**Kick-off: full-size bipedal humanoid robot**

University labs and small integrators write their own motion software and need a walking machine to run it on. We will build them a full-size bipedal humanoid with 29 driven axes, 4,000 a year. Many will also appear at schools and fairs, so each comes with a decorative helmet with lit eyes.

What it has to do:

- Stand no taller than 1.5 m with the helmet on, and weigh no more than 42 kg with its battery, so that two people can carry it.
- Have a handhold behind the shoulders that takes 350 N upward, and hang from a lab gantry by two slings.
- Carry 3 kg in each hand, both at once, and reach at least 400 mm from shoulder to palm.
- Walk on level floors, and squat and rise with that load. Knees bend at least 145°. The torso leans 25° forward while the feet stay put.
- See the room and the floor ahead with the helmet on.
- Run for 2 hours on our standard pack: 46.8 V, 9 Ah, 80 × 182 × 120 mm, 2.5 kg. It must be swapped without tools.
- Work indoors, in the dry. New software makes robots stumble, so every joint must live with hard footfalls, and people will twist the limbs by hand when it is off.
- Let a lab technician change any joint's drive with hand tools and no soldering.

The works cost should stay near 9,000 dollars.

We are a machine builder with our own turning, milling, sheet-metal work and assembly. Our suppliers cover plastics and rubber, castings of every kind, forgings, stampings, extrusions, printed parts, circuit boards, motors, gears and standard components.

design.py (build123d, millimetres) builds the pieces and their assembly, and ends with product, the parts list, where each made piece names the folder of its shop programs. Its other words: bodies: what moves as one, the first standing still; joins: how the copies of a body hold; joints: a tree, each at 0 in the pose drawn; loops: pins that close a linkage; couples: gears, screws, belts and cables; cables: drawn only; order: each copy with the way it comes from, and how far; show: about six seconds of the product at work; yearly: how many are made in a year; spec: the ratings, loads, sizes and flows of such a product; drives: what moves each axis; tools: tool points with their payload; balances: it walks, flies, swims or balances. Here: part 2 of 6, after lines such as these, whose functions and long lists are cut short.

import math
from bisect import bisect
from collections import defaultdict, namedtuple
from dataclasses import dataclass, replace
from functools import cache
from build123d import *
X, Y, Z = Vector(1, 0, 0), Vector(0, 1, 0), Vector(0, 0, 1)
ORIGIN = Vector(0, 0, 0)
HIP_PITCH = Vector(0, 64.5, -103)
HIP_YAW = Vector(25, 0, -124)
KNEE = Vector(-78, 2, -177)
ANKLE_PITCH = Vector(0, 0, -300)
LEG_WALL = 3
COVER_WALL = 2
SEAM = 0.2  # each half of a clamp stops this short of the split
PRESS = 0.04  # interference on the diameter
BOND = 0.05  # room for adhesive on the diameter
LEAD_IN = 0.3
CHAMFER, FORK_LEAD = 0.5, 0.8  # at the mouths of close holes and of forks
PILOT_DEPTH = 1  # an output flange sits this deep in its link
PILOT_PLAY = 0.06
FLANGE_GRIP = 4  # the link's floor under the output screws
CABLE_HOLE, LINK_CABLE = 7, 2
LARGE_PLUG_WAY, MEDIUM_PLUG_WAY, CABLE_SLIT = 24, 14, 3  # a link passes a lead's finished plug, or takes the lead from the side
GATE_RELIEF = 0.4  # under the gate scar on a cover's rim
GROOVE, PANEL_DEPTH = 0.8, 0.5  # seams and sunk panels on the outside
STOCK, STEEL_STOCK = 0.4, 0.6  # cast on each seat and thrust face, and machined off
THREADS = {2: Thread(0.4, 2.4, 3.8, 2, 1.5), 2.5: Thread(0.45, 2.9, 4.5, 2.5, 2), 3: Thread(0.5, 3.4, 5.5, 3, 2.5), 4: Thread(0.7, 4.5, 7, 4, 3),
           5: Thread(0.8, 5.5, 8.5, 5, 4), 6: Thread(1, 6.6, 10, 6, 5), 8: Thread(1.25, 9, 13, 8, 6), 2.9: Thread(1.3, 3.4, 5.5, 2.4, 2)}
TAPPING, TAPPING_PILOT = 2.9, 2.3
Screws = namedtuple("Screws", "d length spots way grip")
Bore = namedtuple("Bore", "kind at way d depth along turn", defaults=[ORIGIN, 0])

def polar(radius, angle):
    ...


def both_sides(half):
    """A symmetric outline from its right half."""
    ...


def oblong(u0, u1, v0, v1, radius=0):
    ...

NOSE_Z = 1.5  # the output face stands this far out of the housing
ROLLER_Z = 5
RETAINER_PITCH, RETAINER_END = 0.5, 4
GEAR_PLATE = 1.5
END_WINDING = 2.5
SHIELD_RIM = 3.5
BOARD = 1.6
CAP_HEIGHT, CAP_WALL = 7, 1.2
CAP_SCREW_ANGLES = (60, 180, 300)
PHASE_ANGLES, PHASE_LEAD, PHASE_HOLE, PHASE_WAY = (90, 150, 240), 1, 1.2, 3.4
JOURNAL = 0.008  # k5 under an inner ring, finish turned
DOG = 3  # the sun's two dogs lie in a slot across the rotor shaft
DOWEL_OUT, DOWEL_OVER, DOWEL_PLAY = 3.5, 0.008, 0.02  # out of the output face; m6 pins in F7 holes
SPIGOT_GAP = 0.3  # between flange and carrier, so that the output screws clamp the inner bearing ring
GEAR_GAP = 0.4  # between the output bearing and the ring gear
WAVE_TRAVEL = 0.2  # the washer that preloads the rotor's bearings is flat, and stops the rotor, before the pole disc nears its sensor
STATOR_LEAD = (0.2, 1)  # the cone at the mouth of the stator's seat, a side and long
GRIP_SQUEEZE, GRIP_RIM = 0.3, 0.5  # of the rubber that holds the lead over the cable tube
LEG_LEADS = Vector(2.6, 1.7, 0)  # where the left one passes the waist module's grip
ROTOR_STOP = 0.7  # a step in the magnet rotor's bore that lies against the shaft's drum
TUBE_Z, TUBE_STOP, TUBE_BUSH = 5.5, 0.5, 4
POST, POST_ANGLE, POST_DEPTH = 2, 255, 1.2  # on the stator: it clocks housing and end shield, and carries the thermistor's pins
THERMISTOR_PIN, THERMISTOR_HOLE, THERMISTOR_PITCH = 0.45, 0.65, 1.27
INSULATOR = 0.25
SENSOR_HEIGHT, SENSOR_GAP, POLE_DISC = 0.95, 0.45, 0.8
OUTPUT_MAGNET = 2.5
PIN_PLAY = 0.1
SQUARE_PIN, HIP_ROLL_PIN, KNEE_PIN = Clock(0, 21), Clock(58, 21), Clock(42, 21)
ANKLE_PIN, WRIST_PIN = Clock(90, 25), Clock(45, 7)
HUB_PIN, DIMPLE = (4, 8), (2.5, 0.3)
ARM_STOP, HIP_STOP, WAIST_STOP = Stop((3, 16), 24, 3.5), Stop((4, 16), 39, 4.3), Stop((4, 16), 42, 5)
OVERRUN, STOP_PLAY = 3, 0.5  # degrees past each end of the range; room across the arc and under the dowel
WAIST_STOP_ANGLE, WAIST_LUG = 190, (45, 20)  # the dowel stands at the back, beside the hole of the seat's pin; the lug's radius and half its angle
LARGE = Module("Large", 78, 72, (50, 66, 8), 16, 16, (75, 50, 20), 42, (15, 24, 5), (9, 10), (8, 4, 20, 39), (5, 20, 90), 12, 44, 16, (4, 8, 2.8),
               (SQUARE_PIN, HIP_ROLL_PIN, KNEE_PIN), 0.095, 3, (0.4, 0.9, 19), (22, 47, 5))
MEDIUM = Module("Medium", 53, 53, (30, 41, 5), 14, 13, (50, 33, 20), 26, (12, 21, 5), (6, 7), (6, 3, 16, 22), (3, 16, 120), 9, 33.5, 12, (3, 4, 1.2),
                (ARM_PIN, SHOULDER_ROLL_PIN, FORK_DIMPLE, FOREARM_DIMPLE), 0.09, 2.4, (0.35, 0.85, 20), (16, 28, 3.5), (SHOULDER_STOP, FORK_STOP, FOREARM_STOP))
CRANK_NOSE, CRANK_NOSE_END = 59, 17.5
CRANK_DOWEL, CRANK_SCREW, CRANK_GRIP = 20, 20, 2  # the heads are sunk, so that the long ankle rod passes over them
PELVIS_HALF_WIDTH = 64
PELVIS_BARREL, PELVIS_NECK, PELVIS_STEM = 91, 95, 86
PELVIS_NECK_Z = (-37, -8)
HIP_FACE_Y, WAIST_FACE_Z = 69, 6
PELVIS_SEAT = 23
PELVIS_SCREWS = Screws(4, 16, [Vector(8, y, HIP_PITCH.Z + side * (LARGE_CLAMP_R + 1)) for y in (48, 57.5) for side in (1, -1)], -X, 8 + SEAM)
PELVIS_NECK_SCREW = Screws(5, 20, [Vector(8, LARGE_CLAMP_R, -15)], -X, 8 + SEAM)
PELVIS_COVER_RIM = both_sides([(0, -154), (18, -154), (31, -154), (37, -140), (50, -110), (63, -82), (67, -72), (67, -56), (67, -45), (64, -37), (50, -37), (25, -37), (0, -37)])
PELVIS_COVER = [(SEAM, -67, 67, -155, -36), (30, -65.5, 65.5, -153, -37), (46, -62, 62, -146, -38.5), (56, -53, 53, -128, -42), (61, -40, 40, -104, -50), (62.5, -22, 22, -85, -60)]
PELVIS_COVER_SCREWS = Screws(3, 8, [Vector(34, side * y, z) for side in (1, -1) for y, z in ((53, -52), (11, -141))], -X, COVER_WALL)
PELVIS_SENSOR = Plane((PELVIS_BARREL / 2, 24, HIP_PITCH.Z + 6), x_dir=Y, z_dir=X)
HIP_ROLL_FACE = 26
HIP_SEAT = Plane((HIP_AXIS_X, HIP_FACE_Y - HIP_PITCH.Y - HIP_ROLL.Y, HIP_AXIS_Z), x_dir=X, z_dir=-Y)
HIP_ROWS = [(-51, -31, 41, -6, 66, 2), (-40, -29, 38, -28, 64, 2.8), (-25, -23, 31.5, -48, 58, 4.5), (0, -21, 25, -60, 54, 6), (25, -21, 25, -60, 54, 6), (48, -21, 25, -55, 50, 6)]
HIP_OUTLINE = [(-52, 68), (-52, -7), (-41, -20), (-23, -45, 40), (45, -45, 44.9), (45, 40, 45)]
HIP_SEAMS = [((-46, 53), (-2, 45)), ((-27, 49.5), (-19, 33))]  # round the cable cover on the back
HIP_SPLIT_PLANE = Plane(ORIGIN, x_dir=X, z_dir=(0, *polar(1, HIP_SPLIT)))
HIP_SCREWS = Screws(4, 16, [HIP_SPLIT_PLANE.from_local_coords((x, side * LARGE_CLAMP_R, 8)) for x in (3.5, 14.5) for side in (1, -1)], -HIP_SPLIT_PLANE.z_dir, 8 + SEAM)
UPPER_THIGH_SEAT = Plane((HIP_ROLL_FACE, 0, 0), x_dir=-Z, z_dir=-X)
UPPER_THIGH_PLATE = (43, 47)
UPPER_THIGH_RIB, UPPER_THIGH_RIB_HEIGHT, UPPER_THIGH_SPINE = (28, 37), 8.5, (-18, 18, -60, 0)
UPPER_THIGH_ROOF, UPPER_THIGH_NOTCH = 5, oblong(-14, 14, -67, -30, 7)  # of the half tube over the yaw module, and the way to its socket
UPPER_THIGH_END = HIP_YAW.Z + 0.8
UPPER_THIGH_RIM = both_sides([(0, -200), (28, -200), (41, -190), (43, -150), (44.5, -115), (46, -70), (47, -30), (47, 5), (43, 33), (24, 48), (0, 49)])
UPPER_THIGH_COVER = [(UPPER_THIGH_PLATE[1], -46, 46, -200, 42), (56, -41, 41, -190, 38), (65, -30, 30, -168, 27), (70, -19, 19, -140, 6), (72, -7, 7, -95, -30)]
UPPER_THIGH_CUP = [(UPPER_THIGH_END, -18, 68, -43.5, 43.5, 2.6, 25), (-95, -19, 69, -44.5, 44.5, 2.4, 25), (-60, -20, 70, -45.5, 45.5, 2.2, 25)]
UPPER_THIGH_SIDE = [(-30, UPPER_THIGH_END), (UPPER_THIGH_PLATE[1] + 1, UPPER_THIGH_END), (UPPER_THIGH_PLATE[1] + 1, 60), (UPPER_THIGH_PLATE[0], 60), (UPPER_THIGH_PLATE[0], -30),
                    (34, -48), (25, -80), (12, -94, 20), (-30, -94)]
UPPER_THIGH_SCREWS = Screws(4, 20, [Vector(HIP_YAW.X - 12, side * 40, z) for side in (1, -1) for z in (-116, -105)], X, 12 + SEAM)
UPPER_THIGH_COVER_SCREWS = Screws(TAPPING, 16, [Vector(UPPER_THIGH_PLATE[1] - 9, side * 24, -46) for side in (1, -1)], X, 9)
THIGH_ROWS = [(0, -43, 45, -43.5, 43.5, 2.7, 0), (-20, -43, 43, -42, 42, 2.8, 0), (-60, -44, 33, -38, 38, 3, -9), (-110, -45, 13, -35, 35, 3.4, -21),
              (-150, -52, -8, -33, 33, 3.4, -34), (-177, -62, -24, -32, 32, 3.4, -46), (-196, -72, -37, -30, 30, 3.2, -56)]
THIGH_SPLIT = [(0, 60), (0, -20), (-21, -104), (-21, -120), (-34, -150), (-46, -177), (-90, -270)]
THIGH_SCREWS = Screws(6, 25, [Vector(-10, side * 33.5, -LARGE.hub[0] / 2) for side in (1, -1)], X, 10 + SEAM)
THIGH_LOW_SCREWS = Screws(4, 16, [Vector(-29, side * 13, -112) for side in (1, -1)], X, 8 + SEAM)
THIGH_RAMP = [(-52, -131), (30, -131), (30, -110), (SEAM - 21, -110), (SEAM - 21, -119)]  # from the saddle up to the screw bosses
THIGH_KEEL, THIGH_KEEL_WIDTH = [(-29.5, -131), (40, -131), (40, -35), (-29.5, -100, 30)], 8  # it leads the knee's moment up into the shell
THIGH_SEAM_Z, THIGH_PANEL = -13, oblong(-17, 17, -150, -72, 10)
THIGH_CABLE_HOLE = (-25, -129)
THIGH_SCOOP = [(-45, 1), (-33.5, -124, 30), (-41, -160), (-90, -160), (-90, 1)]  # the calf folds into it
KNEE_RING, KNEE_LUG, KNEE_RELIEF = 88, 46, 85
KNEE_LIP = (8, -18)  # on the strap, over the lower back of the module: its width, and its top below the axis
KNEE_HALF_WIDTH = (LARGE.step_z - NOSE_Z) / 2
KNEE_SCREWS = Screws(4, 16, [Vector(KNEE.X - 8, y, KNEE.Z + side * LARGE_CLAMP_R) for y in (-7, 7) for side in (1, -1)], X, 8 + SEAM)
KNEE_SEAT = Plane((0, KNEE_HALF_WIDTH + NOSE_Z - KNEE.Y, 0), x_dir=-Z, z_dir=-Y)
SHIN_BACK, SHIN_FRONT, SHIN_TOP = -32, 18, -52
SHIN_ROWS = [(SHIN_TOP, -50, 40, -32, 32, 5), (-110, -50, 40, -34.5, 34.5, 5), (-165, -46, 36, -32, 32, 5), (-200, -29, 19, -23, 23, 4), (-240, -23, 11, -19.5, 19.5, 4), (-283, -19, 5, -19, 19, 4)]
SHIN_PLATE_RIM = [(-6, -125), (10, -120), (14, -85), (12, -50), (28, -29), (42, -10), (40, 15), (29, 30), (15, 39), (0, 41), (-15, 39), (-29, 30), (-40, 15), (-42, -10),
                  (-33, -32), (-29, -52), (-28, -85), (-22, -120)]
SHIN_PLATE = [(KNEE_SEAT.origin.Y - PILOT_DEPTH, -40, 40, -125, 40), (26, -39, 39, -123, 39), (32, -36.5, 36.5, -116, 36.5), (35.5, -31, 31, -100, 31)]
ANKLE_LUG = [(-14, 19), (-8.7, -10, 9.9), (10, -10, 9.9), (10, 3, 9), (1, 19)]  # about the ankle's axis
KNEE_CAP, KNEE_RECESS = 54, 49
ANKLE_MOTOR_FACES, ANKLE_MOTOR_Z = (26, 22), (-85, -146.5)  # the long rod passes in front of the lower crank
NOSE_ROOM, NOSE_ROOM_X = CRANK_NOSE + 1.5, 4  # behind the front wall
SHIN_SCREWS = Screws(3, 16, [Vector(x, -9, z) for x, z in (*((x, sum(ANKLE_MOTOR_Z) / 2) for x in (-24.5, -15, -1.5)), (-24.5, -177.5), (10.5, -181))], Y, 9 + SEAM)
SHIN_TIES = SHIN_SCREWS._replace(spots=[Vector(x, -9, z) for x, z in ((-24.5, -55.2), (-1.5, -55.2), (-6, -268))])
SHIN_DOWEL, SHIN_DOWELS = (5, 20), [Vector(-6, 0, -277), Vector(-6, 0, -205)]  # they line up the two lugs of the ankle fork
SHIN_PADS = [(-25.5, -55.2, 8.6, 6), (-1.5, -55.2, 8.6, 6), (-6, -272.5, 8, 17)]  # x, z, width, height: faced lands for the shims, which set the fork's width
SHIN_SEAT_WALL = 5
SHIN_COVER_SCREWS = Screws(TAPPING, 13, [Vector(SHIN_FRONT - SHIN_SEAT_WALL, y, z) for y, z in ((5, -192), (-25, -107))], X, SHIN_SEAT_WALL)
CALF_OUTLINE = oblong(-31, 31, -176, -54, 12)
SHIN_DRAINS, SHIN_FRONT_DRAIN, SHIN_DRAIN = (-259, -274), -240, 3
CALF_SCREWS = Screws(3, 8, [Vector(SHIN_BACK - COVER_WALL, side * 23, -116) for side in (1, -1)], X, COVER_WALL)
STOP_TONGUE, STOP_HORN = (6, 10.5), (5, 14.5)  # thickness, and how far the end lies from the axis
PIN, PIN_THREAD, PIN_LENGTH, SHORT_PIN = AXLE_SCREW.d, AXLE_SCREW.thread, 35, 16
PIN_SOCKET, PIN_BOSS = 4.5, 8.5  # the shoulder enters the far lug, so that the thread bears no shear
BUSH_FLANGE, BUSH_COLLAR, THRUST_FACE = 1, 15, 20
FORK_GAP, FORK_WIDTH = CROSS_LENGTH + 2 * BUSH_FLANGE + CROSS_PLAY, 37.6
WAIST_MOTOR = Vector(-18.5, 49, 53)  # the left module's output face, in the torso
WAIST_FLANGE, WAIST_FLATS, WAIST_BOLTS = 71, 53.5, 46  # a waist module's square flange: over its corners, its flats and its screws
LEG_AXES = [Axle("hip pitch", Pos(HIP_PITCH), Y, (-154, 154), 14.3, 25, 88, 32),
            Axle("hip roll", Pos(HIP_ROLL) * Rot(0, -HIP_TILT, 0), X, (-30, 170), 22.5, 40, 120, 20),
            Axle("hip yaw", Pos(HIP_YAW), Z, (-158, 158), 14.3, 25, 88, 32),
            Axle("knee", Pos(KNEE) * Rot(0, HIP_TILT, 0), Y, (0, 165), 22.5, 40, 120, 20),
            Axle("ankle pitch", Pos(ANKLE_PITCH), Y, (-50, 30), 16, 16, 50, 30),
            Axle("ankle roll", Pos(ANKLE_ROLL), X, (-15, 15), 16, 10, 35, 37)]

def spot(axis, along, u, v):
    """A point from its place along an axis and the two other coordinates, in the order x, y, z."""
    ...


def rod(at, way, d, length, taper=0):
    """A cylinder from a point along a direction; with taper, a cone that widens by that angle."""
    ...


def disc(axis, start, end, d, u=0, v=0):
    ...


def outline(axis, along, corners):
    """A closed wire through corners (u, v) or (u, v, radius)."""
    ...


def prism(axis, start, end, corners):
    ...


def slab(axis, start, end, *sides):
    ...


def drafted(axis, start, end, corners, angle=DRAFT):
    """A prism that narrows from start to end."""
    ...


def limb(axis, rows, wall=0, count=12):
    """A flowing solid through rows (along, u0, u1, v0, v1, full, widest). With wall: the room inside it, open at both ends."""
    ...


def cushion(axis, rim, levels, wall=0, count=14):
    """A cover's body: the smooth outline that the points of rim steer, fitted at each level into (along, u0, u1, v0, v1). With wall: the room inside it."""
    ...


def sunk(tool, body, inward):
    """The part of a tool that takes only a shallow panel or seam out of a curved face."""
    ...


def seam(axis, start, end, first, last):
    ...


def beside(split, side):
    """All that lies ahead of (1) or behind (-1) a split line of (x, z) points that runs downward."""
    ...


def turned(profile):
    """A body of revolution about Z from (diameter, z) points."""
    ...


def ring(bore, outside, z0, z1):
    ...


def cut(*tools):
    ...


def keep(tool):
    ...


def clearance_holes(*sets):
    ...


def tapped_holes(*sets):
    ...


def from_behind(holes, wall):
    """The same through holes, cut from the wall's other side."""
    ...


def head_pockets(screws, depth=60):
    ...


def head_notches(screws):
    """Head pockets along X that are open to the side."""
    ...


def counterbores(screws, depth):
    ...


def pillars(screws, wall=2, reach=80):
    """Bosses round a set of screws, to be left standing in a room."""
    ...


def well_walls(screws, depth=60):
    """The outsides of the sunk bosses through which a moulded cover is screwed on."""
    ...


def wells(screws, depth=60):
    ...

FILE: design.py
def posts(screws, depth=60):
    """Blind bosses in a moulded cover, for tapping screws from behind."""
    return [rod(p + screws.way * screws.grip, screws.way, 2 * TAPPING, depth, 0.55) for p in screws.spots]


def pilots(screws):
    return [rod(p + screws.way * screws.grip, screws.way, TAPPING_PILOT, screws.length - screws.grip + 1, -0.6) for p in screws.spots]


def bored(axis, start, end, d, u=0, v=0):
    return Bore("bore", spot(axis, start, u, v), spot(axis, math.copysign(1, end - start), 0, 0), d, abs(end - start))


def saddle_seat(d, centre, crown, along):
    return Bore("saddle", Vector(centre), crown, d, d / 2, along)


def pin_hole(m, centre, crown):
    """In the crown of a module's seat, over a point on the module's axis."""
    d, length, out = m.pin
    return Bore("pocket", Vector(centre) + crown * (m.nose / 2 - 1), crown, d, 1 + length - out)


def grooved_pin(d, length):
    return turned([(0, 0), (d - 0.5, 0), (d + PRESS, LEAD_IN), (d + PRESS, length - LEAD_IN), (d - 0.5, length), (0, length)])


def stop_hole(stop, face, angle=0):
    """Reamed under size, so that every dowel sits tight. face: a plane on the joint's axis, with Z running into the fixed part."""
    d, length = stop.dowel
    return Bore("socket", face.from_local_coords(polar(stop.radius, angle)), face.z_dir, d - DOWEL_PLAY, length - stop.out)


def stop_swing(axle):
    """How far the dowel may go to each side of the middle of its arc."""
    return (axle.limits[1] - axle.limits[0]) / 2 + OVERRUN


def stop_arc(stop, face, gap, start, end):
    """face: a plane on the joint's axis, with Z running into the turning link; gap: from there to the fixed part."""
    along = face.from_local_coords(polar(stop.radius, start)) - face.origin
    return Bore("arc", face.origin, face.z_dir, stop.dowel[0] + STOP_PLAY, stop.out + STOP_PLAY - gap, along, end - start)


def thrust_stock(face, outward):
    return rod(face - outward, outward, BUSH_COLLAR, 1 + STOCK)


def thrust_face(face, outward):
    return Bore("pocket", face + outward * 2 * STOCK, -outward, THRUST_FACE, 2 * STOCK)


def led_in(hole, stock=0):
    """A hole with a chamfer on its mouth. stock: how far before the finished face the hole starts."""
    return [hole, Bore("chamfer", hole.at + hole.way * stock, hole.way, hole.d, CHAMFER)]


def fork_mouth(end, axis, outward, gap):
    """The lead-in that is cast on the ends of both lugs of a fork."""
    half = gap / 2 + FORK_LEAD
    return Plane(end, x_dir=axis, z_dir=outward) * prism("y", -12, 12, both_sides([(half - 2, -2), (half + 1, 1)]))


def drilled_depth(hole):
    return hole.depth + 2 * THREADS[hole.d].pitch if hole.kind == "tap" else hole.depth


def hole_tool(hole):
    if hole.kind == "saddle":
        return rod(hole.at - hole.along / 2, hole.along, hole.d, hole.along.length)
    if hole.kind == "gap":
        return Plane(hole.at, x_dir=hole.along, z_dir=hole.way) * slab("z", 0, hole.depth, -hole.along.length / 2, hole.along.length / 2, -hole.d / 2, hole.d / 2)
    if hole.kind == "arc":
        with BuildPart(mode=Mode.PRIVATE) as groove:
            with BuildSketch(Plane(hole.at, x_dir=hole.along, z_dir=hole.way)):
                SlotArc(Edge.make_circle(hole.along.length, start_angle=0, end_angle=hole.turn), hole.d)
            extrude(amount=hole.depth)
        return groove.part
    if hole.kind == "blind":
        return Plane(hole.at, z_dir=hole.way).location * turned([(0, 0), (hole.d, 0), (hole.d, hole.depth), (0, hole.depth + 0.3 * hole.d)])
    if hole.kind == "socket":
        drill, deep = round(hole.d - 0.3, 1), hole.depth + 1.2
        return Plane(hole.at, z_dir=hole.way).location * turned([(0, 0), (hole.d, 0), (hole.d, hole.depth), (drill, hole.depth), (drill, deep), (0, deep + 0.18 * drill)])
    if hole.kind == "chamfer":
        return rod(hole.at + hole.way * (hole.depth + 0.2), -hole.way, hole.d - 0.4, hole.depth + 0.2, 45)
    if hole.kind == "square":
        return Pos(hole.at) * disc("z", 0, hole.way.Z * hole.depth, 1.5 * hole.d).cut(slab("z", -hole.depth, hole.depth, *(-hole.d / 2, hole.d / 2) * 2))
    if hole.kind != "tap":
        return rod(hole.at, hole.way, hole.d, hole.depth)
    core, deep = hole.d - THREADS[hole.d].pitch, drilled_depth(hole)
    return Plane(hole.at, z_dir=hole.way).location * turned([(0, 0), (hole.d, 0), (hole.d, hole.depth), (core, hole.depth), (core, deep), (0, deep + 0.18 * core)])


def machined(blank, holes):
    with BuildPart() as part:
        add(blank, clean=False)
        cut(*(hole_tool(h) for h in holes))
    return part.part


def other_hand(piece):
    with BuildPart() as part:
        mirror(piece, about=Plane.XZ)
    return part.part


def cap_screw(d, length):
    """ISO 4762, or a pan-head tapping screw."""
    t = THREADS[d]
    with BuildPart() as screw:
        add(turned([(0, -length), (d - t.pitch, -length), (d, t.pitch / 2 - length), (d, 0), (t.head, 0), (t.head, t.high), (0, t.high)]))
        with BuildSketch(Plane.XY.offset(t.high)):
            RegularPolygon(t.key / 2, 6, major_radius=False)
        extrude(amount=-0.55 * t.high, mode=Mode.SUBTRACT)
    return screw.part


# ---------------------------------------------------------------- joint modules

def bolt_circle(m):
    count, _, _, circle = m.bolts
    return [Vector(*polar(circle / 2, (k + 0.5) * 360 / count)) for k in range(count)]


def dowel_spots(m):
    return [Vector(*polar(m.bolts[3] / 2, side * m.dowels[2])) for side in (1, -1)]


def dowel(d, length):
    """ISO 8734."""
    over = d + DOWEL_OVER
    return turned([(0, 0), (0.9 * d, 0), (over, 0.15 * d), (over, length - 0.15 * d), (0.9 * d, length), (0, length)])


def output_screws(m, seat=Plane.XY):
    """They draw link, flange and inner bearing ring onto the planet carrier; two dowels share the torque."""
    length, grip = (CRANK_SCREW, CRANK_GRIP) if m.longer else (m.bolts[2], FLANGE_GRIP)
    return Screws(m.bolts[1], length, [seat.from_local_coords(p - Z * grip) for p in bolt_circle(m)], seat.z_dir, grip)


def flange_seat(m, seat):
    """The pilot recess, dowel holes and screw holes of a link that bolts to an output flange."""
    return [Bore("pocket", seat.from_local_coords(Z * PILOT_DEPTH), -seat.z_dir, m.flange, PILOT_DEPTH),
            *(Bore("ream", seat.from_local_coords(p), -seat.z_dir, m.dowels[0] + DOWEL_PLAY, FLANGE_GRIP + 0.2) for p in dowel_spots(m)),
            *(Bore("drill", seat.from_local_coords(p), -seat.z_dir, THREADS[m.bolts[1]].clear, FLANGE_GRIP + 0.2) for p in bolt_circle(m))]


def cable_slot(m, seat, way, length):
    """The groove in which the cable leaves an output flange sideways."""
    half = m.cable / 2 + 1.1
    return Plane(seat.origin, x_dir=way, z_dir=seat.z_dir) * slab("z", -FLANGE_GRIP - 1, PILOT_DEPTH + 0.2, -half - 1, length, -half, half, half)


def hub_ribs(m, sunk_by):
    """What stands in the room of a split link round its hub: a rib at each end of the hub, and a web for the pins. The upper rib is thicker by what the stop takes from it."""
    length, _, rib = m.hub
    return [disc("z", 0, -rib - sunk_by, 150), disc("z", rib - length, -length, 150), slab("z", -1, 1 - length, -75, 75, -HUB_PIN[0], HUB_PIN[0])]


def hub_room(m):
    return disc("z", 1, -m.hub[0] - 1, m.flange - 2 * STOCK)


def hub_seat(m, way):
    """In the half that lies toward way."""
    length, bore, _ = m.hub
    return [Bore("pocket", way * (m.flange / 2 - 1) - Z * (length / 2), way, HUB_PIN[0] + PIN_PLAY, HUB_PIN[1] + 1.5 - (m.flange - bore) / 2),
            bored("z", 0.5, -length - 0.5, m.flange - PILOT_PLAY)]


def hub_pin_holes(m):
    length, bore, _ = m.hub
    return [Bore("drill", way * (m.flange / 2) - Z * (length / 2), -way, HUB_PIN[0], (m.flange - bore) / 2 + 0.5) for way in (X, -X)]


def cap_screws(m):
    return Screws(2, 6, [Vector(*polar(m.rim_circle / 2, a), m.board_z + BOARD + CAP_WALL) for a in CAP_SCREW_ANGLES], -Z, INSULATOR + BOARD + CAP_WALL)


def stator_post(m):
    return Vector(*polar(m.rim_circle / 2, POST_ANGLE))


def thermistor_pins(m):
    return [stator_post(m) + Vector(*polar(side * THERMISTOR_PITCH / 2, POST_ANGLE + 90)) for side in (1, -1)]


def phase_leads(m):
    """The stator's three leads pass the end shield and are soldered into the driver board."""
    return [Vector(*polar(m.coil_circle / 2, a)) for a in PHASE_ANGLES]


def housing_profile(m, flanged=False):
    c, seat, (ease, lead), flange = LEAD_IN, m.bearing[1], STATOR_LEAD, -WAIST_MOTOR.X
    nose, mouth = CRANK_NOSE if m.heavy else m.nose, min(seat + 2 * c, m.thread - RETAINER_PITCH)
    step = [(m.nose, m.step_z), (m.od - 2 * c, m.step_z), (m.od, m.step_z + c)] if m.nose < m.od else []
    shoulder = [(m.gear_od + 2 * c, m.gear_z), (m.gear_od, m.gear_z + c)]
    if m.heavy:
        step = [(nose, CRANK_NOSE_END), (m.od, CRANK_NOSE_END)]
        shoulder = [(m.retainer_bore, m.gear_z), (m.retainer_bore, m.gear_z + GEAR_GAP), *((d, z + GEAR_GAP) for d, z in shoulder)]  # it touches the outer ring only
    if flanged:
        step = [(nose, flange), (WAIST_FLANGE, flange), (WAIST_FLANGE, flange + FLANGE_GRIP), (m.od, flange + FLANGE_GRIP)]
    outside = [(nose - 2 * c, NOSE_Z), (nose, NOSE_Z + c), *step, (m.od, m.board_z)]
    inside = [(m.thread, NOSE_Z), (m.thread, ROLLER_Z + c), (mouth, ROLLER_Z + c), (seat, ROLLER_Z + 2 * c), (seat, m.gear_z),
              *shoulder, (m.gear_od, m.plate_z), (m.gear_od - 1.8, m.plate_z), (m.gear_od - 1.8, m.front_ball_z),
              (m.stator[0] - 2, m.front_ball_z), (m.stator[0] - 2, m.stack_z), (m.stator[0], m.stack_z), (m.stator[0], m.shield_z - lead),
              (m.stator[0] + 2 * ease, m.shield_z), (m.shield, m.shield_z), (m.shield, m.board_z - c), (m.shield + 2 * c, m.board_z)]
    return outside, list(dict.fromkeys(inside))


def post_hole(m):
    return Bore("blind", stator_post(m) + Z * m.front_ball_z, -Z, POST + PIN_PLAY, POST_DEPTH + 0.3)


def clock_hole(m, clock, angle):
    """A dimple is little more than the drill's point."""
    (d, _, out), way = m.pin, Vector(*polar(1, angle))
    return Bore("blind", way * (m.nose / 2) + Z * clock.z, -way, *(DIMPLE if clock.dimple else (d + PIN_PLAY, out + 0.5)))


def arm_stop_hole(angle):
    return stop_hole(ARM_STOP, Plane.XY.offset(NOSE_Z), angle)


def housing_holes(m):
    return [*(clock_hole(m, clock, angle) for clock in m.clocks for angle in sorted({clock.angle, -clock.angle})), post_hole(m),
            *(arm_stop_hole(side * angle) for angle in m.stops for side in (1, -1))]


def retainer_profile(m):
    bore = m.retainer_bore
    return [(m.thread, NOSE_Z), (m.thread, RETAINER_END), (m.thread - 1, RETAINER_END + LEAD_IN), (m.thread - 1, ROLLER_Z)], [(bore, NOSE_Z), (bore, ROLLER_Z)]


def retainer_holes(m):
    """For a pin spanner."""
    return [Bore("pocket", Vector(side * ((m.thread + m.retainer_bore) / 4 - 0.1), 0, NOSE_Z), Z, 1.5, 1.5) for side in (1, -1)]


def flange_profile(m, hub=False):
    c, rim, journal, end = LEAD_IN, m.flange - PILOT_PLAY, m.roller[0] + JOURNAL, m.carrier_z - SPIGOT_GAP
    face, floor = (-m.hub[0], -FLANGE_GRIP) if hub else (0, 0)
    skirt = [(m.hub[1] + 2 * c, face), (m.hub[1], face + c), (m.hub[1], floor)] if hub else []
    bore = m.bolts[3] - 2 * m.bolts[1] - 2
    return ([(rim - 2 * c, face), (rim, face + c), (rim, ROLLER_Z), (journal, ROLLER_Z), (journal, end - c), (journal - 2 * c, end)],
            [*skirt, (bore + 2, floor), (bore, floor + 1), (bore, end)])


def flange_holes(m, hub=False):
    """Drilled from the spigot's end."""
    end = m.carrier_z - SPIGOT_GAP
    depth = end + FLANGE_GRIP * hub
    return [*(Bore("drill", p + Z * end, -Z, THREADS[m.bolts[1]].clear, depth) for p in bolt_circle(m)),
            *(Bore("ream", p + Z * end, -Z, m.dowels[0] + DOWEL_PLAY, depth) for p in dowel_spots(m))]


def shaft_profile(m):
    c, journal, collar, drum = LEAD_IN, m.ball[0] + JOURNAL, m.ball[0] + 1.2, m.rotor_bore - BOND
    front, rear, end, bore = m.front_ball_z + m.ball[2], m.rear_ball_z, m.shaft_end, m.tube[1] + 1
    outside = [(journal - 2 * c, m.plate_z), (journal, m.plate_z + c), (journal, front), (collar, front), (collar, m.drum_end - m.drum), (drum, m.drum_end - m.drum),
               (drum, m.drum_end - c), (drum - 2 * c, m.drum_end), (collar, m.drum_end), (collar, rear), (journal, rear), (journal, end - c), (journal - 2 * c, end)]
    return outside, [(m.shank + 2 * c, m.plate_z), (m.shank, m.plate_z + c), (m.shank, m.plate_z + 6), (bore, m.plate_z + 6), (bore, end - TUBE_BUSH),
                     (m.tube_bush, end - TUBE_BUSH), (m.tube_bush, end - c), (m.tube_bush + 2 * c, end)]


def shield_profile(m):
    c, rim, hub, seat = LEAD_IN, m.shield + m.press, m.ball[1] + 3.5, m.ball[1]
    floor, z, top = m.rear_ball_z + m.ball[2] + m.wave[0] + WAVE_TRAVEL, m.shield_z, m.board_z - INSULATOR
    return ([(hub, m.rear_ball_z), (hub, z - 2), (m.well + 2.4, z - 2), (m.well + 2.4, z), (rim - c, z), (rim, z + 2 * c), (rim, top)],
            [(seat + 2 * c, m.rear_ball_z), (seat, m.rear_ball_z + c), (seat, floor), (m.ball_shoulder, floor), (m.ball_shoulder, z - 0.8), (m.well, z - 0.8), (m.well, z + 1),
             (m.recess, z + 1), (m.recess, top)])


def shield_holes(m):
    ways = [*((p, PHASE_WAY) for p in phase_leads(m)), (stator_post(m), POST + PIN_PLAY)]
    return [h._replace(depth=SHIELD_RIM + 1) for h in tapped_holes(cap_screws(m))] + [Bore("pocket", p + Z * (m.board_z - INSULATOR), -Z, d, SHIELD_RIM) for p, d in ways]


def from_profile(profile):
    outside, inside = profile
    return turned([*outside, *reversed(inside)])


def housing(m):
    return machined(from_profile(housing_profile(m)), housing_holes(m))


def retainer(m):
    return machined(from_profile(retainer_profile(m)), retainer_holes(m))


def output_flange(m):
    return machined(from_profile(flange_profile(m)), flange_holes(m))


def output_hub(m):
    """An output flange with a long skirt that a split link clamps; two pins in the skirt carry the limb and clock it."""
    return machined(from_profile(flange_profile(m, hub=True)), flange_holes(m, hub=True) + hub_pin_holes(m))


def rotor_shaft(m):
    with BuildPart() as shaft:
        add(from_profile(shaft_profile(m)))
        with BuildSketch(Plane.XY.offset(m.plate_z)):
            Rectangle(m.rotor_bore, DOG)
        extrude(amount=GEAR_PLATE, mode=Mode.SUBTRACT)
    return shaft.part


def end_shield(m):
    return machined(from_profile(shield_profile(m)), shield_holes(m))


def cap_window(m):
    half = 13 if m is LARGE else 6
    return drafted("z", m.board_z - 1, m.length + 1, oblong(m.od / 2 - 9, m.od / 2 + 5, -half, half, 2), -3)


def rear_cap(m):
    """Its three sunk lugs press the driver board on the end shield; the socket lies in a window at +X."""
    screws, top, w = cap_screws(m), m.length, CAP_WALL
    lug_z, inner = m.board_z + BOARD, m.od / 2 - 5 - 2.3
    with BuildPart() as cap:
        add(turned([(0, m.board_z), (m.od - 0.4, m.board_z), (m.od - 0.8, top - 1.5), (m.od - 3.8, top), (0, top)]))
        room = turned([(0, m.board_z), (m.od - 0.4 - 2 * w, m.board_z), (m.od - 0.8 - 2 * w, top - 2), (m.od - 2.4 - 2 * w, top - w), (0, top - w)])
        cut(room.cut(*(Rot(0, 0, a) * drafted("z", lug_z, top, oblong(inner - w, m.od, -2.3 - w, 2.3 + w, 3), -2) for a in CAP_SCREW_ANGLES)))
        cut(*(Rot(0, 0, a) * drafted("z", lug_z + w, top + 1, oblong(inner, m.od, -2.3, 2.3, 2), -2) for a in CAP_SCREW_ANGLES))
        cut(*(rod(p, -Z, THREADS[screws.d].clear, w) for p in screws.spots))
        cut(cap_window(m))
    return cap.part


def driver_board(m):
    with BuildPart() as board:
        with BuildSketch():
            Circle(m.board / 2)
            Circle(m.board_hole / 2, mode=Mode.SUBTRACT)
            with Locations(*((p.X, p.Y) for p in cap_screws(m).spots)):
                Circle(1.1, mode=Mode.SUBTRACT)
            with Locations(*phase_leads(m)):
                Circle(PHASE_HOLE / 2, mode=Mode.SUBTRACT)
            with Locations(*thermistor_pins(m)):
                Circle(THERMISTOR_HOLE / 2, mode=Mode.SUBTRACT)
        extrude(amount=BOARD)
    return board.part


def insulator(m):
    """It keeps the board's vias off the end shield, and passes the bridge's heat into it."""
    with BuildPart() as foil:
        with BuildSketch():
            Circle(m.board / 2)
            Circle(m.recess / 2, mode=Mode.SUBTRACT)
            with Locations(stator_post(m), *((p.X, p.Y) for p in cap_screws(m).spots)):
                Circle(THREADS[2].clear / 2, mode=Mode.SUBTRACT)
            with Locations(*phase_leads(m)):
                Circle(PHASE_WAY / 2, mode=Mode.SUBTRACT)
        extrude(amount=INSULATOR)
    return foil.part


def cable_tube(m):
    return ring(*m.tube, TUBE_Z, m.tube_end)


def grip_slot(m):
    """Narrower than the lead, with a floor that gives it its bend."""
    half, floor = (m.cable - GRIP_SQUEEZE) / 2, m.bend - (m.cable - GRIP_SQUEEZE) / 2
    return slab("y", -half, half, -m.bend, m.cable / 2, m.board_z - 1, m.length + 1).cut(disc("y", -half, half, 2 * floor, -m.bend, m.lead_z - m.bend))


def cable_grip(m):
    """A rubber plug in the board's hole, squeezed by the cap. It takes the lead's pull and twist off the crimps, and holds it clear of the board's edge and the turning tube."""
    seat, top, rim = m.board_z + BOARD, m.length - CAP_WALL + GRIP_SQUEEZE, m.board_hole + 2 * GRIP_RIM
    with BuildPart() as grip:
        add(turned([(0, m.board_z), (m.board_hole - LEAD_IN, m.board_z), (m.board_hole + 0.2, seat), (rim, seat), (rim - LEAD_IN, top), (0, top)]))
        cut(grip_slot(m))
    return grip.part


def leg_lead_holes():
    return [Bore("drill", flipped(LEG_LEADS, side) + Z * LARGE.length, -Z, LARGE.cable - GRIP_SQUEEZE, CAP_HEIGHT) for side in (1, -1)]


def make_waist_cable_grip():
    """A large grip that also holds both legs' leads."""
    return machined(cable_grip(LARGE), leg_lead_holes())


def tube_bush(m):
    """In the end of the rotor shaft; it carries the free end of the cable tube."""
    return ring(m.tube[1] + 0.1, m.tube_bush + PRESS, m.shaft_end - TUBE_BUSH, m.shaft_end)


def wave_washer(m):
    """Three waves, at their free height."""
    strip, free, _ = m.wave
    swing = (free - strip) / 2
    rims = [Edge.make_spline([Vector(*polar(d / 2, a), swing * (1 - math.cos(math.radians(3 * a)))) for a in range(0, 360, 15)], periodic=True)
            for d in (m.ball_shoulder, m.ball[1] - 0.2)]
    with BuildPart() as washer:
        extrude(Face.make_surface_from_curves(*rims), amount=strip, dir=Z)
    return washer.part


def bearing_ring(seat, track, z, width, ridge):
    middle = z + width / 2
    return turned([(seat, z), (track, z), (track, middle - ridge), (track + 2 * ridge, middle), (track, middle + ridge), (track, z + width), (seat, z + width)])


def roller_outer_ring(m):
    return bearing_ring(m.bearing[1], m.roller_track + 0.05, ROLLER_Z, m.bearing[2], 1.5)


def roller_inner_ring(m):
    return bearing_ring(m.bearing[0], m.roller_track - 0.05, ROLLER_Z, m.bearing[2], 1.5)


def ball_outer_ring(m):
    return bearing_ring(m.ball[1], m.ball_track + 0.02, 0, m.ball[2], 0.8)


def ball_inner_ring(m):
    return bearing_ring(m.ball[0], m.ball_track - 0.06, 0, m.ball[2], 0.8)


def ring_gear(m):
    """The gear set's case: one ring gear with a knurled rim for both stages, and a back plate with the seat of the rotor's front bearing."""
    start, end, seat = m.gear_z + GEAR_GAP, m.front_ball_z + m.ball[2], m.ball[1]
    return turned([(m.gear_od - 5, start), (m.gear_od + m.press, start), (m.gear_od + m.press, m.plate_z), (m.gear_od - 2, m.plate_z), (m.gear_od - 2, m.front_ball_z),
                   (seat + 3, m.front_ball_z), (seat + 3, end), (seat, end), (seat, m.front_ball_z), (m.ball_shoulder, m.front_ball_z), (m.ball_shoulder, m.plate_z),
                   (m.gear_od - 5, m.plate_z)])

def planet_carrier(m):
    """The output carrier with both stages' planets, second sun and first carrier, all at their pitch circles."""
    pitch = m.gear_od - 5.2
    planet, web, plate = (pitch - m.sun - 0.2) / 2, m.gear_z + 0.6 * m.gears, m.gear_z + 0.2 * m.gears
    with BuildPart() as carrier:
        add(ring(m.tube[1] + BOND, m.roller[0] - 0.02, m.carrier_z, m.gear_z))
        add(ring(m.tube[1] + BOND, m.roller[0] + 2, m.gear_z, plate))
        add([ring(m.tube[1] + BOND, m.tube[1] + 2.4, TUBE_Z, m.carrier_z), ring(m.tube[0], m.tube[1] + 2.4, TUBE_Z - TUBE_STOP, TUBE_Z)])  # the tube's socket
        add(ring(m.tube[1] + 1, m.sun - 0.4, plate, web))
        add(ring(m.tube[1] + 1, pitch - 2, web, web + 1))
        for z0, z1, count in ((plate, web, 4), (web + 1, m.plate_z - 0.4, 3)):
            with BuildSketch(Plane.XY.offset(z0)):
                with PolarLocations((pitch - planet) / 2, count):
                    Circle(planet / 2)
            extrude(amount=z1 - z0)
        cut(*(rod(p + Z * m.carrier_z, Z, m.bolts[1], carrier_thread(m)) for p in bolt_circle(m)))
        cut(*(rod(p, Z, m.dowels[0] - 0.005, m.dowels[1] - DOWEL_OUT + 1) for p in dowel_spots(m)))
    return carrier.part


def carrier_thread(m):
    return m.bolts[2] - FLANGE_GRIP - m.carrier_z + 1.5


def sun_gear(m):
    front, bore = m.gear_z + 0.6 * m.gears + 1.4, m.tube[1] + 0.8
    with BuildPart() as sun:
        add(turned([(bore, front), (m.sun, front), (m.sun, m.plate_z), (m.shank - BOND, m.plate_z), (m.shank - BOND, m.plate_z + 5), (bore, m.plate_z + 5)]))
        with BuildSketch(Plane.XY.offset(m.plate_z)):
            Circle(min(m.sun, m.ball[0]) / 2)
            Circle(bore / 2, mode=Mode.SUBTRACT)
            Rectangle(m.rotor_bore, DOG - BOND, mode=Mode.INTERSECT)
        extrude(amount=GEAR_PLATE - 0.1)
    return sun.part


def stator(m):
    outside, bore, stack = m.stator
    with BuildPart() as part:
        add(ring(bore, outside - BOND, m.stack_z, m.stack_z + stack))
        with BuildSketch(Plane.XY.offset(m.stack_z - END_WINDING)):
            with PolarLocations(m.coil_circle / 2, 12):
                Rectangle((outside - bore) / 2 - 3.4, 0.23 * bore)
        extrude(amount=stack + 2 * END_WINDING)
        add([disc("z", m.stack_z + stack, m.board_z + BOARD + 0.5, PHASE_LEAD, p.X, p.Y) for p in phase_leads(m)])
        add(disc("z", m.front_ball_z - POST_DEPTH, m.board_z - 0.5, POST, stator_post(m).X, stator_post(m).Y))
        add([disc("z", m.board_z - 0.5, m.board_z + BOARD + 0.5, THERMISTOR_PIN, p.X, p.Y) for p in thermistor_pins(m)])
    return part.part


def magnet_rotor(m):
    bore, outside, end = m.rotor_bore, m.stator[1] - 1, m.stack_z + m.stator[2]
    return turned([(bore + 2 * LEAD_IN, m.stack_z), (outside, m.stack_z), (outside, end), (bore, end), (bore, m.drum_end + ROTOR_STOP), (bore - 2, m.drum_end + ROTOR_STOP),
                   (bore - 2, m.drum_end), (bore, m.drum_end), (bore, m.stack_z + LEAD_IN)])


def rotor_encoder_ring(m):
    """Two tracks of 32 and 31 pole pairs give the rotor's angle. Their field dies within 2 mm, so the output's sensor doesn't see them."""
    bore, sleeve, end, top = m.ball[0] + BOND, m.ball[0] + 1.2, m.shaft_end, m.board_z - SENSOR_HEIGHT - SENSOR_GAP
    return turned([(bore, end - 2), (sleeve, end - 2), (sleeve, end), (m.well - 1, end), (m.well - 1, top - POLE_DISC), (m.encoder, top - POLE_DISC), (m.encoder, top), (m.magnet + 2, top),
                   (m.magnet + 2, end + 0.7), (m.tube[1] + 1, end + 0.7), (m.tube[1] + 1, end), (bore, end)])


def output_encoder_ring(m):
    """Flush with the tube's end. It is read from the side and only tells the rotor's turns apart; its field runs flat through the rotor's sensor, which is blind that way."""
    return ring(m.tube[1] + BOND, m.magnet, m.tube_end - OUTPUT_MAGNET, m.tube_end)


# ---------------------------------------------------------------- pelvis and legs

def pelvis_window():
    """For the cables"""
    return slab("x", 20, 60, -12, 12, -112, -46, 6)


@cache
def pelvis_half_casting():
    """Two of these, face to face, clamp the waist module and both hip pitch modules."""
    z, seats = HIP_PITCH.Z, PELVIS_HALF_WIDTH - PELVIS_SEAT
    screws = PELVIS_SCREWS.spots + [Vector(p.X, -p.Y, p.Z) for p in PELVIS_SCREWS.spots]
    with BuildPart() as half:
        add([disc("y", -PELVIS_HALF_WIDTH, PELVIS_HALF_WIDTH, PELVIS_BARREL, 0, z), disc("z", *PELVIS_NECK_Z, PELVIS_NECK), disc("z", z, PELVIS_NECK_Z[0], PELVIS_STEM)])
        add([disc("x", 0, p.X if p.Y > 0 else 14, 10, p.Y, p.Z) for p in screws])
        add([disc("x", 0, p.X - COVER_WALL, 8, p.Y, p.Z) for p in PELVIS_COVER_SCREWS.spots])
        add(slab("x", 0, 28, -56, 56, -70, -50.5))  # web that carries the cover bosses
        add(PELVIS_SENSOR * slab("z", -4, 0, -10, 10, -10, 10, 2))
        keep(slab("x", SEAM, 60, -80, 80, -170, 0))
        cut(disc("y", -seats, seats, PELVIS_BARREL - 9, 0, z), disc("z", z, WAIST_FACE_Z - LARGE.step_z, LARGE.od + 1.5))
        cut(disc("y", -80, 80, LARGE.nose - 2 * STOCK, 0, z), disc("z", z, 0, LARGE.nose - 2 * STOCK), *head_pockets(PELVIS_SCREWS), *head_notches(PELVIS_NECK_SCREW))
        cut(pelvis_window())
    return half.part


def pelvis_pins():
    return [pin_hole(LARGE, centre, X) for centre in (Z * (WAIST_FACE_Z - SQUARE_PIN.z), *((0, side * (HIP_FACE_Y - SQUARE_PIN.z), HIP_PITCH.Z) for side in (1, -1)))]


def waist_stop_hole():
    """Only the rear half's takes a dowel."""
    return stop_hole(WAIST_STOP, Plane(Z * PELVIS_NECK_Z[1], x_dir=-X, z_dir=-Z), -WAIST_STOP_ANGLE)


def pelvis_half_holes():
    sets, out = (PELVIS_SCREWS, PELVIS_NECK_SCREW), PELVIS_HALF_WIDTH + 0.5
    seats = [bored("z", PELVIS_NECK_Z[1] + 0.5, WAIST_FACE_Z - LARGE.step_z - 0.5, LARGE.nose),
             *(bored("y", side * out, side * (out - PELVIS_SEAT - 1), LARGE.nose, 0, HIP_PITCH.Z) for side in (1, -1))]
    return clearance_holes(*sets) + tapped_holes(*(about(s, Rot(0, 0, 180)) for s in sets), PELVIS_COVER_SCREWS) + pelvis_pins() + [waist_stop_hole()] + seats


def make_pelvis_half():
    return machined(pelvis_half_casting(), pelvis_half_holes())


def pelvis_cover_reliefs():
    return [disc("y", -90, 90, PELVIS_BARREL + 5, 0, HIP_PITCH.Z), disc("z", -45, 0, PELVIS_NECK + 1)]


def make_pelvis_cover():
    with BuildPart() as cover:
        add(cushion("x", PELVIS_COVER_RIM, PELVIS_COVER))
        cut(cushion("x", PELVIS_COVER_RIM, PELVIS_COVER, COVER_WALL).cut(*well_walls(PELVIS_COVER_SCREWS)))
        cut(*pelvis_cover_reliefs(), *wells(PELVIS_COVER_SCREWS))
    return cover.part


@cache
def hip_body():
    """The hood from the pitch flange over the roll module."""
    step = HIP_ROLL_FACE - LARGE.step_z
    with BuildPart() as body:
        add(limb("y", HIP_ROWS))
        keep(prism("x", -50, 50, HIP_OUTLINE))
        cut(disc("x", step, 50, LARGE.nose - 2 * STOCK), disc("x", -50, step, LARGE.od + 0.8))
    return body.part


@cache
def hip_link_casting():
    with BuildPart() as link:
        add(hip_body())
        keep(HIP_SPLIT_PLANE * slab("z", -SEAM, -100, -100, 100, -100, 100))
        cut(HIP_SEAT * disc("z", PILOT_DEPTH, 10, LARGE.nose + 20))
        cut(cable_slot(LARGE, HIP_SEAT, -X, 45))
        along, across = (seam("x", -50, -10, *ends) for ends in HIP_SEAMS)
        cut(sunk(along.fuse(across), limb("y", HIP_ROWS), X))
    return link.part


def hip_seat(front):
    return bored("x", front, HIP_ROLL_FACE - LARGE.step_z - 0.5, LARGE.nose)


def hip_pin():
    return pin_hole(LARGE, X * (HIP_ROLL_FACE - HIP_ROLL_PIN.z), -HIP_SPLIT_PLANE.z_dir)


def hip_link_holes():
    return counterbores(output_screws(LARGE, HIP_SEAT), 30) + flange_seat(LARGE, HIP_SEAT) + tapped_holes(HIP_SCREWS) + [hip_pin(), hip_seat(HIP_ROWS[1][2])]


@cache
def make_left_hip_link():
    return machined(hip_link_casting(), hip_link_holes())


@cache
def hip_strap_casting():
    with BuildPart() as strap:
        add(hip_body())
        keep(HIP_SPLIT_PLANE * slab("z", SEAM, 100, -100, 100, -100, 100))
    return strap.part


def hip_strap_holes():
    return counterbores(HIP_SCREWS, 30) + clearance_holes(HIP_SCREWS) + [hip_seat(HIP_ROWS[2][2])]


@cache
def make_left_hip_strap():
    return machined(hip_strap_casting(), hip_strap_holes())


def thigh_cable_hole():
    return disc("y", -50, 50, CABLE_HOLE, *THIGH_CABLE_HOLE)


def hip_stop_arc(start, end):
    """In the top of the thigh; its angles count from the back."""
    return stop_arc(HIP_STOP, Plane(ORIGIN, x_dir=-X, z_dir=-Z), UPPER_THIGH_END - HIP_YAW.Z, start, end)


def knee_relief():
    r = KNEE_RELIEF / 2
    return Pos(KNEE.X, 0, KNEE.Z) * prism("y", -90, 90, [(-r, -2 * r), (r, -2 * r), (r, r, r), (-r, r, r)])


@cache
def thigh_shell():
    """Both halves of the thigh before they are parted."""
    scoop = prism("y", -60, 60, THIGH_SCOOP)
    cheeks = mirrored_pair(slab("x", -60, 60, THIGH_SCREWS.spots[0].Y - 8, 60, 1 - LARGE.hub[0], 5))
    ribs = hub_ribs(LARGE, hip_stop_arc(-95, 95).depth)
    with BuildPart() as shell:
        add(limb("z", THIGH_ROWS))
        cut(limb("z", THIGH_ROWS, LEG_WALL).cut(disc("z", 5, -1, 120), *ribs, Pos(LEG_WALL, 0, 0) * scoop & disc("z", 5, -140, 200), *cheeks, *pillars(THIGH_LOW_SCREWS)))
        cut(scoop, thigh_cable_hole())
        cut(hub_room(LARGE), knee_relief())
    return shell.part


@cache
def thigh_front_casting():
    """The front of the thigh, with the saddle of the knee module."""
    x, z, w = KNEE.X + SEAM, KNEE.Z, KNEE_HALF_WIDTH
    with BuildPart() as front:
        add(thigh_shell())
        keep(beside(THIGH_SPLIT, 1))
        saddle = prism("y", -w, w, [(x, z - KNEE_LUG), (x + KNEE_LUG, z - KNEE_LUG, 44), (x + KNEE_LUG, z + KNEE_LUG), (x, z + KNEE_LUG)])
        add([saddle, limb("z", THIGH_ROWS, LEG_WALL / 2) & slab("y", -w, w, x + 40, 30, z - 8, z + KNEE_LUG)])
        add([limb("z", THIGH_ROWS, LEG_WALL / 2) & prism("y", -half, half, corners) for half, corners in ((w, THIGH_RAMP), (THIGH_KEEL_WIDTH / 2, THIGH_KEEL))], clean=False)
        add(prism("y", -w, w, THIGH_RAMP) & slab("x", x, THIGH_RAMP[-1][0], -w, w, z, 0), clean=False)
        cut(disc("y", -w, w, LARGE.nose - 2 * STOCK, KNEE.X, z))
        cut(prism("y", 4 - w, w - 4, [(x, z + 4), (x + 50, z + 4), (x + 67, z + 34), (x, z + 34)]))  # cored behind the seat
    return front.part


def knee_pins():
    """One for each leg."""
    return [pin_hole(LARGE, (KNEE.X, side * (KNEE.Y + KNEE_SEAT.origin.Y - KNEE_PIN.z), KNEE.Z), X) for side in (1, -1)]


def thigh_front_holes():
    swing = stop_swing(LEG_AXES[2])
    return (tapped_holes(THIGH_SCREWS, THIGH_LOW_SCREWS, KNEE_SCREWS) + knee_pins() + hub_seat(LARGE, X) + [cross_seat(LARGE, KNEE_HALF_WIDTH, KNEE)]
            + [hip_stop_arc(-swing, -85), hip_stop_arc(85, swing)])


def make_thigh_front():
    return machined(thigh_front_casting(), thigh_front_holes())


def saddle_notch():
    (x0, z0), (x1, z1), half = THIGH_RAMP[0], THIGH_RAMP[-1], KNEE_HALF_WIDTH + 0.5
    return prism("y", -half, half, [(-100, -230), (x1, -230), (x1, z1 + 0.6), (x0, z0 + 0.6), (-100, z0 + 0.6)])


@cache
def thigh_back_casting():
    with BuildPart() as back:
        add(thigh_shell())
        keep(beside(THIGH_SPLIT, -1))
        cut(saddle_notch(), *head_notches(THIGH_SCREWS), *head_pockets(THIGH_LOW_SCREWS))
        arc = hip_stop_arc(-95, 95)
        cut(slab("z", 1, -arc.depth, -HIP_STOP.radius, 0, -arc.d / 2 - STOCK, arc.d / 2 + STOCK))  # the dowel's way in
        cut(disc("z", THIGH_SEAM_Z, THIGH_SEAM_Z - GROOVE, 150).cut(limb("z", THIGH_ROWS, PANEL_DEPTH)))
        cut(prism("x", -60, 0, THIGH_PANEL) & Pos(PANEL_DEPTH, 0, 0) * prism("y", -60, 60, THIGH_SCOOP))
    return back.part


def thigh_back_holes():
    return clearance_holes(THIGH_SCREWS, THIGH_LOW_SCREWS) + hub_seat(LARGE, -X) + [hip_stop_arc(-95, 95)]


def make_thigh_back():
    return machined(thigh_back_casting(), thigh_back_holes())


def strap(m, outside, lug, half_width, screws):
    """A half ring about Y on the -X side, with a lug at each end."""
    with BuildPart() as part:
        add([disc("y", -half_width, half_width, outside), slab("y", -half_width, half_width, screws.spots[0].X - 4, 10, -lug, lug, 4)])
        keep(slab("x", -SEAM, -60, -60, 60, -60, 60))
        cut(disc("y", -half_width, half_width, m.nose - 2 * STOCK))
        wide = THREADS[screws.d].head / 2 + 0.3
        cut(*(slab("x", p.X, -60, p.Y - wide, p.Y + wide, *sorted((p.Z - math.copysign(wide, p.Z), 2 * p.Z)), wide - 0.1) for p in screws.spots))
    return part.part


def strap_holes(m, half_width, screws):
    """Seat and screw holes are all cut from the split, with the strap's back in the jaws."""
    return from_behind(clearance_holes(screws), screws.grip - 2 * SEAM) + [saddle_seat(m.nose, ORIGIN, -X, Y * (2 * half_width + 1))]


def cross_seat(m, half_width, centre):
    """The seat of a module that lies along Y."""
    return bored("y", half_width + 0.5, -half_width - 0.5, m.nose, centre.X, centre.Z)


def about(screws, frame):
    """The same screws, seen from another frame."""
    back = frame.inverse()
    return screws._replace(spots=[(back * Pos(p)).position for p in screws.spots], way=(back * Pos(screws.way)).position - back.position)


KNEE_STRAP_AT = Pos(KNEE.X, 0, KNEE.Z)


@cache
def knee_strap_casting():
    edge, lip = -KNEE_HALF_WIDTH, -KNEE_HALF_WIDTH - KNEE_LIP[0]
    with BuildPart() as part:
        add(disc("y", edge, lip, KNEE_RING) & slab("y", edge, lip, -KNEE_LUG, -KNEE_LUG / 2, -KNEE_LUG, KNEE_LIP[1]))
        cut(disc("y", edge, lip, LARGE.od + 1))
        add(strap(LARGE, KNEE_RING, KNEE_LUG, KNEE_HALF_WIDTH, about(KNEE_SCREWS, KNEE_STRAP_AT)))
    return part.part


def knee_strap_holes():
    return strap_holes(LARGE, KNEE_HALF_WIDTH, about(KNEE_SCREWS, KNEE_STRAP_AT))


@cache
def make_knee_strap():
    return machined(knee_strap_casting(), knee_strap_holes())


def yaw_module_room():
    step, top, r = HIP_YAW.Z + LARGE.step_z, HIP_YAW.Z + LARGE.length + 2, LARGE.od / 2 + 0.5
    body = Solid.revolve(Face(outline("y", 0, [(0, step), (r, step), (r, top, 5), (0, top)])), 360, Axis.Z)
    return [disc("z", HIP_YAW.Z - 1, step, LARGE.nose - 2 * STOCK, HIP_YAW.X), Pos(HIP_YAW.X, 0, 0) * body]


def yaw_socket_notch():
    return prism("x", UPPER_THIGH_PLATE[1], 80, UPPER_THIGH_NOTCH)


def yaw_module_seat():
    return bored("z", HIP_YAW.Z, HIP_YAW.Z + LARGE.step_z + 0.5, LARGE.nose, HIP_YAW.X)


def yaw_module_pin():
    return pin_hole(LARGE, HIP_YAW + Z * SQUARE_PIN.z, X)


@cache
def upper_thigh_casting():
    """A ribbed shield on the roll flange, and a roofed half tube that runs over the yaw module down to its seat."""
    back, front = UPPER_THIGH_PLATE
    sides, crest, roof = UPPER_THIGH_COVER[0][1:], front + UPPER_THIGH_RIB_HEIGHT, LARGE.length + 2 + UPPER_THIGH_ROOF
    end, seat, tube = UPPER_THIGH_END - HIP_YAW.Z, LARGE.nose + 2 * LEG_WALL, LARGE.od + 1 + 2 * LEG_WALL
    with BuildPart() as frame:
        add(cushion("x", UPPER_THIGH_RIM, [(HIP_YAW.X + SEAM, *sides), (front, *sides)], count=2))
        keep(prism("y", -60, 60, UPPER_THIGH_SIDE))
        add(disc("x", HIP_ROLL_FACE - PILOT_DEPTH, front, LARGE.flange + 5))
        add(Pos(HIP_YAW) * turned([(0, end), (seat, end), (seat, LARGE.step_z - 12), (tube, LARGE.step_z - 2), (tube, roof - 3), (tube - 6, roof), (0, roof)]) & slab("x", back, 80, -50, 50, -130, 0))
        add(mirrored_pair(prism("y", *UPPER_THIGH_RIB, [(back, 22), (crest, -6, 20), (crest, -98, 10), (back, -118)])))
        add([slab("x", HIP_ROLL_FACE + 8, front, *UPPER_THIGH_SPINE), rod(yaw_module_pin().at, X, 9, yaw_module_pin().depth + 1.5)])
        cut(disc("x", HIP_ROLL_FACE + FLANGE_GRIP, 80, KNEE_RECESS), disc("x", 0, 80, LARGE_PLUG_WAY), *yaw_module_room(), *head_pockets(UPPER_THIGH_COVER_SCREWS))
        cut(yaw_socket_notch(), slab("x", front - GATE_RELIEF, front + 1, -4, 4, 36, 50))
    return frame.part


def upper_thigh_holes():
    return flange_seat(LARGE, UPPER_THIGH_SEAT) + tapped_holes(UPPER_THIGH_SCREWS) + clearance_holes(UPPER_THIGH_COVER_SCREWS) + [yaw_module_pin(), yaw_module_seat()]


def make_upper_thigh():
    return machined(upper_thigh_casting(), upper_thigh_holes())


@cache
def upper_thigh_clamp_casting():
    with BuildPart() as clamp:
        add(limb("z", UPPER_THIGH_CUP, count=4))
        keep(prism("y", -60, 60, UPPER_THIGH_SIDE) & slab("x", -40, HIP_YAW.X - SEAM, -60, 60, -130, 0))
        cut(*yaw_module_room())
        cut(*head_notches(UPPER_THIGH_SCREWS))
    return clamp.part


def hip_stop_hole():
    return stop_hole(HIP_STOP, Plane((HIP_YAW.X, 0, UPPER_THIGH_END), x_dir=-X, z_dir=Z))


def upper_thigh_clamp_holes():
    return from_behind(clearance_holes(UPPER_THIGH_SCREWS), UPPER_THIGH_SCREWS.grip - 2 * SEAM) + [yaw_module_seat(), hip_stop_hole()]


def make_upper_thigh_clamp():
    return machined(upper_thigh_clamp_casting(), upper_thigh_clamp_holes())


def make_upper_thigh_cover():
    with BuildPart() as cover:
        add(cushion("x", UPPER_THIGH_RIM, UPPER_THIGH_COVER))
        cut(cushion("x", UPPER_THIGH_RIM, UPPER_THIGH_COVER, COVER_WALL).cut(*posts(UPPER_THIGH_COVER_SCREWS)))
        cut(upper_thigh_cover_end(), *pilots(UPPER_THIGH_COVER_SCREWS))
    return cover.part


def upper_thigh_cover_end():
    return prism("y", -90, 90, [(30, UPPER_THIGH_END - 0.5), (110, UPPER_THIGH_END + 0.9), (110, -250), (30, -250)])


def shin_drains():
    return [disc("x", -30, -13, SHIN_DRAIN, 0, z) for z in SHIN_DRAINS] + [disc("x", 3, SHIN_FRONT, SHIN_DRAIN, 0, SHIN_FRONT_DRAIN)]


@cache
def shin_shell():
    """Both halves of the shin before they are parted: calf with two module seats, knee plate and ankle fork."""
    ankle, seat = ANKLE_PITCH.Z, KNEE_SEAT.origin.Y
    room = limb("z", SHIN_ROWS, LEG_WALL, 22) & slab("x", SHIN_BACK + SHIN_SEAT_WALL, SHIN_FRONT - SHIN_SEAT_WALL, -50, 50, SHIN_ROWS[-1][0] + 5, SHIN_TOP - LEG_WALL)
    plate_room = cushion("y", SHIN_PLATE_RIM, SHIN_PLATE, LEG_WALL + 0.5) & slab("y", 0, 50, -50, 50, SHIN_TOP + 1, 50)
    with BuildPart() as shell:
        add(limb("z", SHIN_ROWS, count=22))
        keep(slab("x", SHIN_BACK, SHIN_FRONT, -50, 50, -320, 0))
        add(cushion("y", SHIN_PLATE_RIM, SHIN_PLATE), clean=False)
        add([prism("y", side * FORK_GAP / 2, side * FORK_WIDTH / 2, [(x, ankle + z, *r) for x, z, *r in ANKLE_LUG]) for side in (1, -1)], clean=False)
        cut(room.cut(*pillars(SHIN_SCREWS), *pillars(SHIN_TIES), *(rod(p - Y * 50, Y, 2 * SHIN_DOWEL[0], 100) for p in SHIN_DOWELS), shin_pads(-50, 50)[-1]))
        cut(plate_room.cut(disc("y", 0, 50, LARGE.flange + 5), slab("y", 0, 50, -2, 2, -60, 0)))
        cut(*(disc("x", -50, 50, MEDIUM.od - 2 * STOCK, 0, z) for z in ANKLE_MOTOR_Z), disc("y", seat + FLANGE_GRIP, 50, KNEE_RECESS))
        cut(*(disc("x", NOSE_ROOM_X, SHIN_FRONT - SHIN_SEAT_WALL, NOSE_ROOM, 0, z) for z in ANKLE_MOTOR_Z))
        cut(*(disc("x", NOSE_ROOM_X, 50, CRANK_NOSE - 2 * STOCK, 0, z) for z in ANKLE_MOTOR_Z))
        add(slab("y", -FORK_GAP / 2, FORK_GAP / 2, -STOP_TONGUE[0] / 2, STOP_TONGUE[0] / 2, ankle + STOP_TONGUE[1], SHIN_ROWS[-1][0] + 1), clean=False)
        cut(*shin_drains())
        cut(cable_slot(LARGE, KNEE_SEAT, Vector(-1, 0, -1), 33), slab("y", 0, 25, -21, -12, SHIN_TOP - 9, SHIN_TOP + 3))
        cut(slab("x", SHIN_BACK - 1, SHIN_BACK + GATE_RELIEF, -40, 40, CALF_OUTLINE[0][1] - 1, CALF_OUTLINE[0][1] + 3))
    return shell.part


def shin_wall_holes(side):
    """For the covers, and the way for their driver and the cable."""
    cover, calf = (s._replace(spots=[p for p in s.spots if p.Y * side > 0]) for s in (SHIN_COVER_SCREWS, CALF_SCREWS))
    ways = cover.spots + [Vector(0, -p.Y, p.Z) for p in SHIN_COVER_SCREWS.spots if side > 0 > p.Y]
    from_front = cover._replace(spots=[p + X * cover.grip for p in cover.spots], way=-X)
    return clearance_holes(from_front) + tapped_holes(calf) + [Bore("pocket", Vector(SHIN_BACK, p.Y, p.Z), X, CABLE_HOLE, SHIN_SEAT_WALL + 2) for p in ways]

def far_lug_holes(centre, way, depth):
    """A shoulder screw passes the near lug; its shoulder ends in a socket of the far one, with the thread behind it."""
    face = centre + way * (FORK_GAP / 2)
    return [Bore("bore", face - way, way, PIN, 1 + PIN_SOCKET), Bore("tap", face + way * PIN_SOCKET, way, PIN_THREAD, depth)]


def ankle_module_seats(way):
    """The rear wall and the screw bosses hold a module's body, the front wall its nose."""
    runs = ((MEDIUM.od, SHIN_BACK, NOSE_ROOM_X), (CRANK_NOSE, SHIN_FRONT - SHIN_SEAT_WALL, SHIN_FRONT))
    return [saddle_seat(d, ((start + end) / 2, 0, z), way, X * (end - start + 1)) for d, start, end in runs for z in ANKLE_MOTOR_Z]


def shin_pads(start, end):
    return [slab("y", start, end, x - width / 2, x + width / 2, z - height / 2, z + height / 2, 0.48 * min(width, height)) for x, z, width, height in SHIN_PADS]


def shin_register(way, fit):
    """Pads and dowel holes are cut in the same set-up as the ankle lug."""
    d, length = SHIN_DOWEL
    faces = [Bore("pocket", Vector(x, 0, z) + way * (SEAM - 2 * STOCK), way, max(width, height) + 2, 2 * STOCK) for x, z, width, height in SHIN_PADS]
    return faces + [hole for p in SHIN_DOWELS for hole in led_in(Bore("socket", p, way, d + fit, length / 2 + 0.5))]


def ankle_fork_mouth():
    return fork_mouth(ANKLE_PITCH + Z * ANKLE_LUG[1][1], Y, -Z, FORK_GAP)


def ankle_module_pins():
    return [pin_hole(MEDIUM, (face - ANKLE_PIN.z, 0, z), Y) for face, z in zip(ANKLE_MOTOR_FACES, ANKLE_MOTOR_Z)]
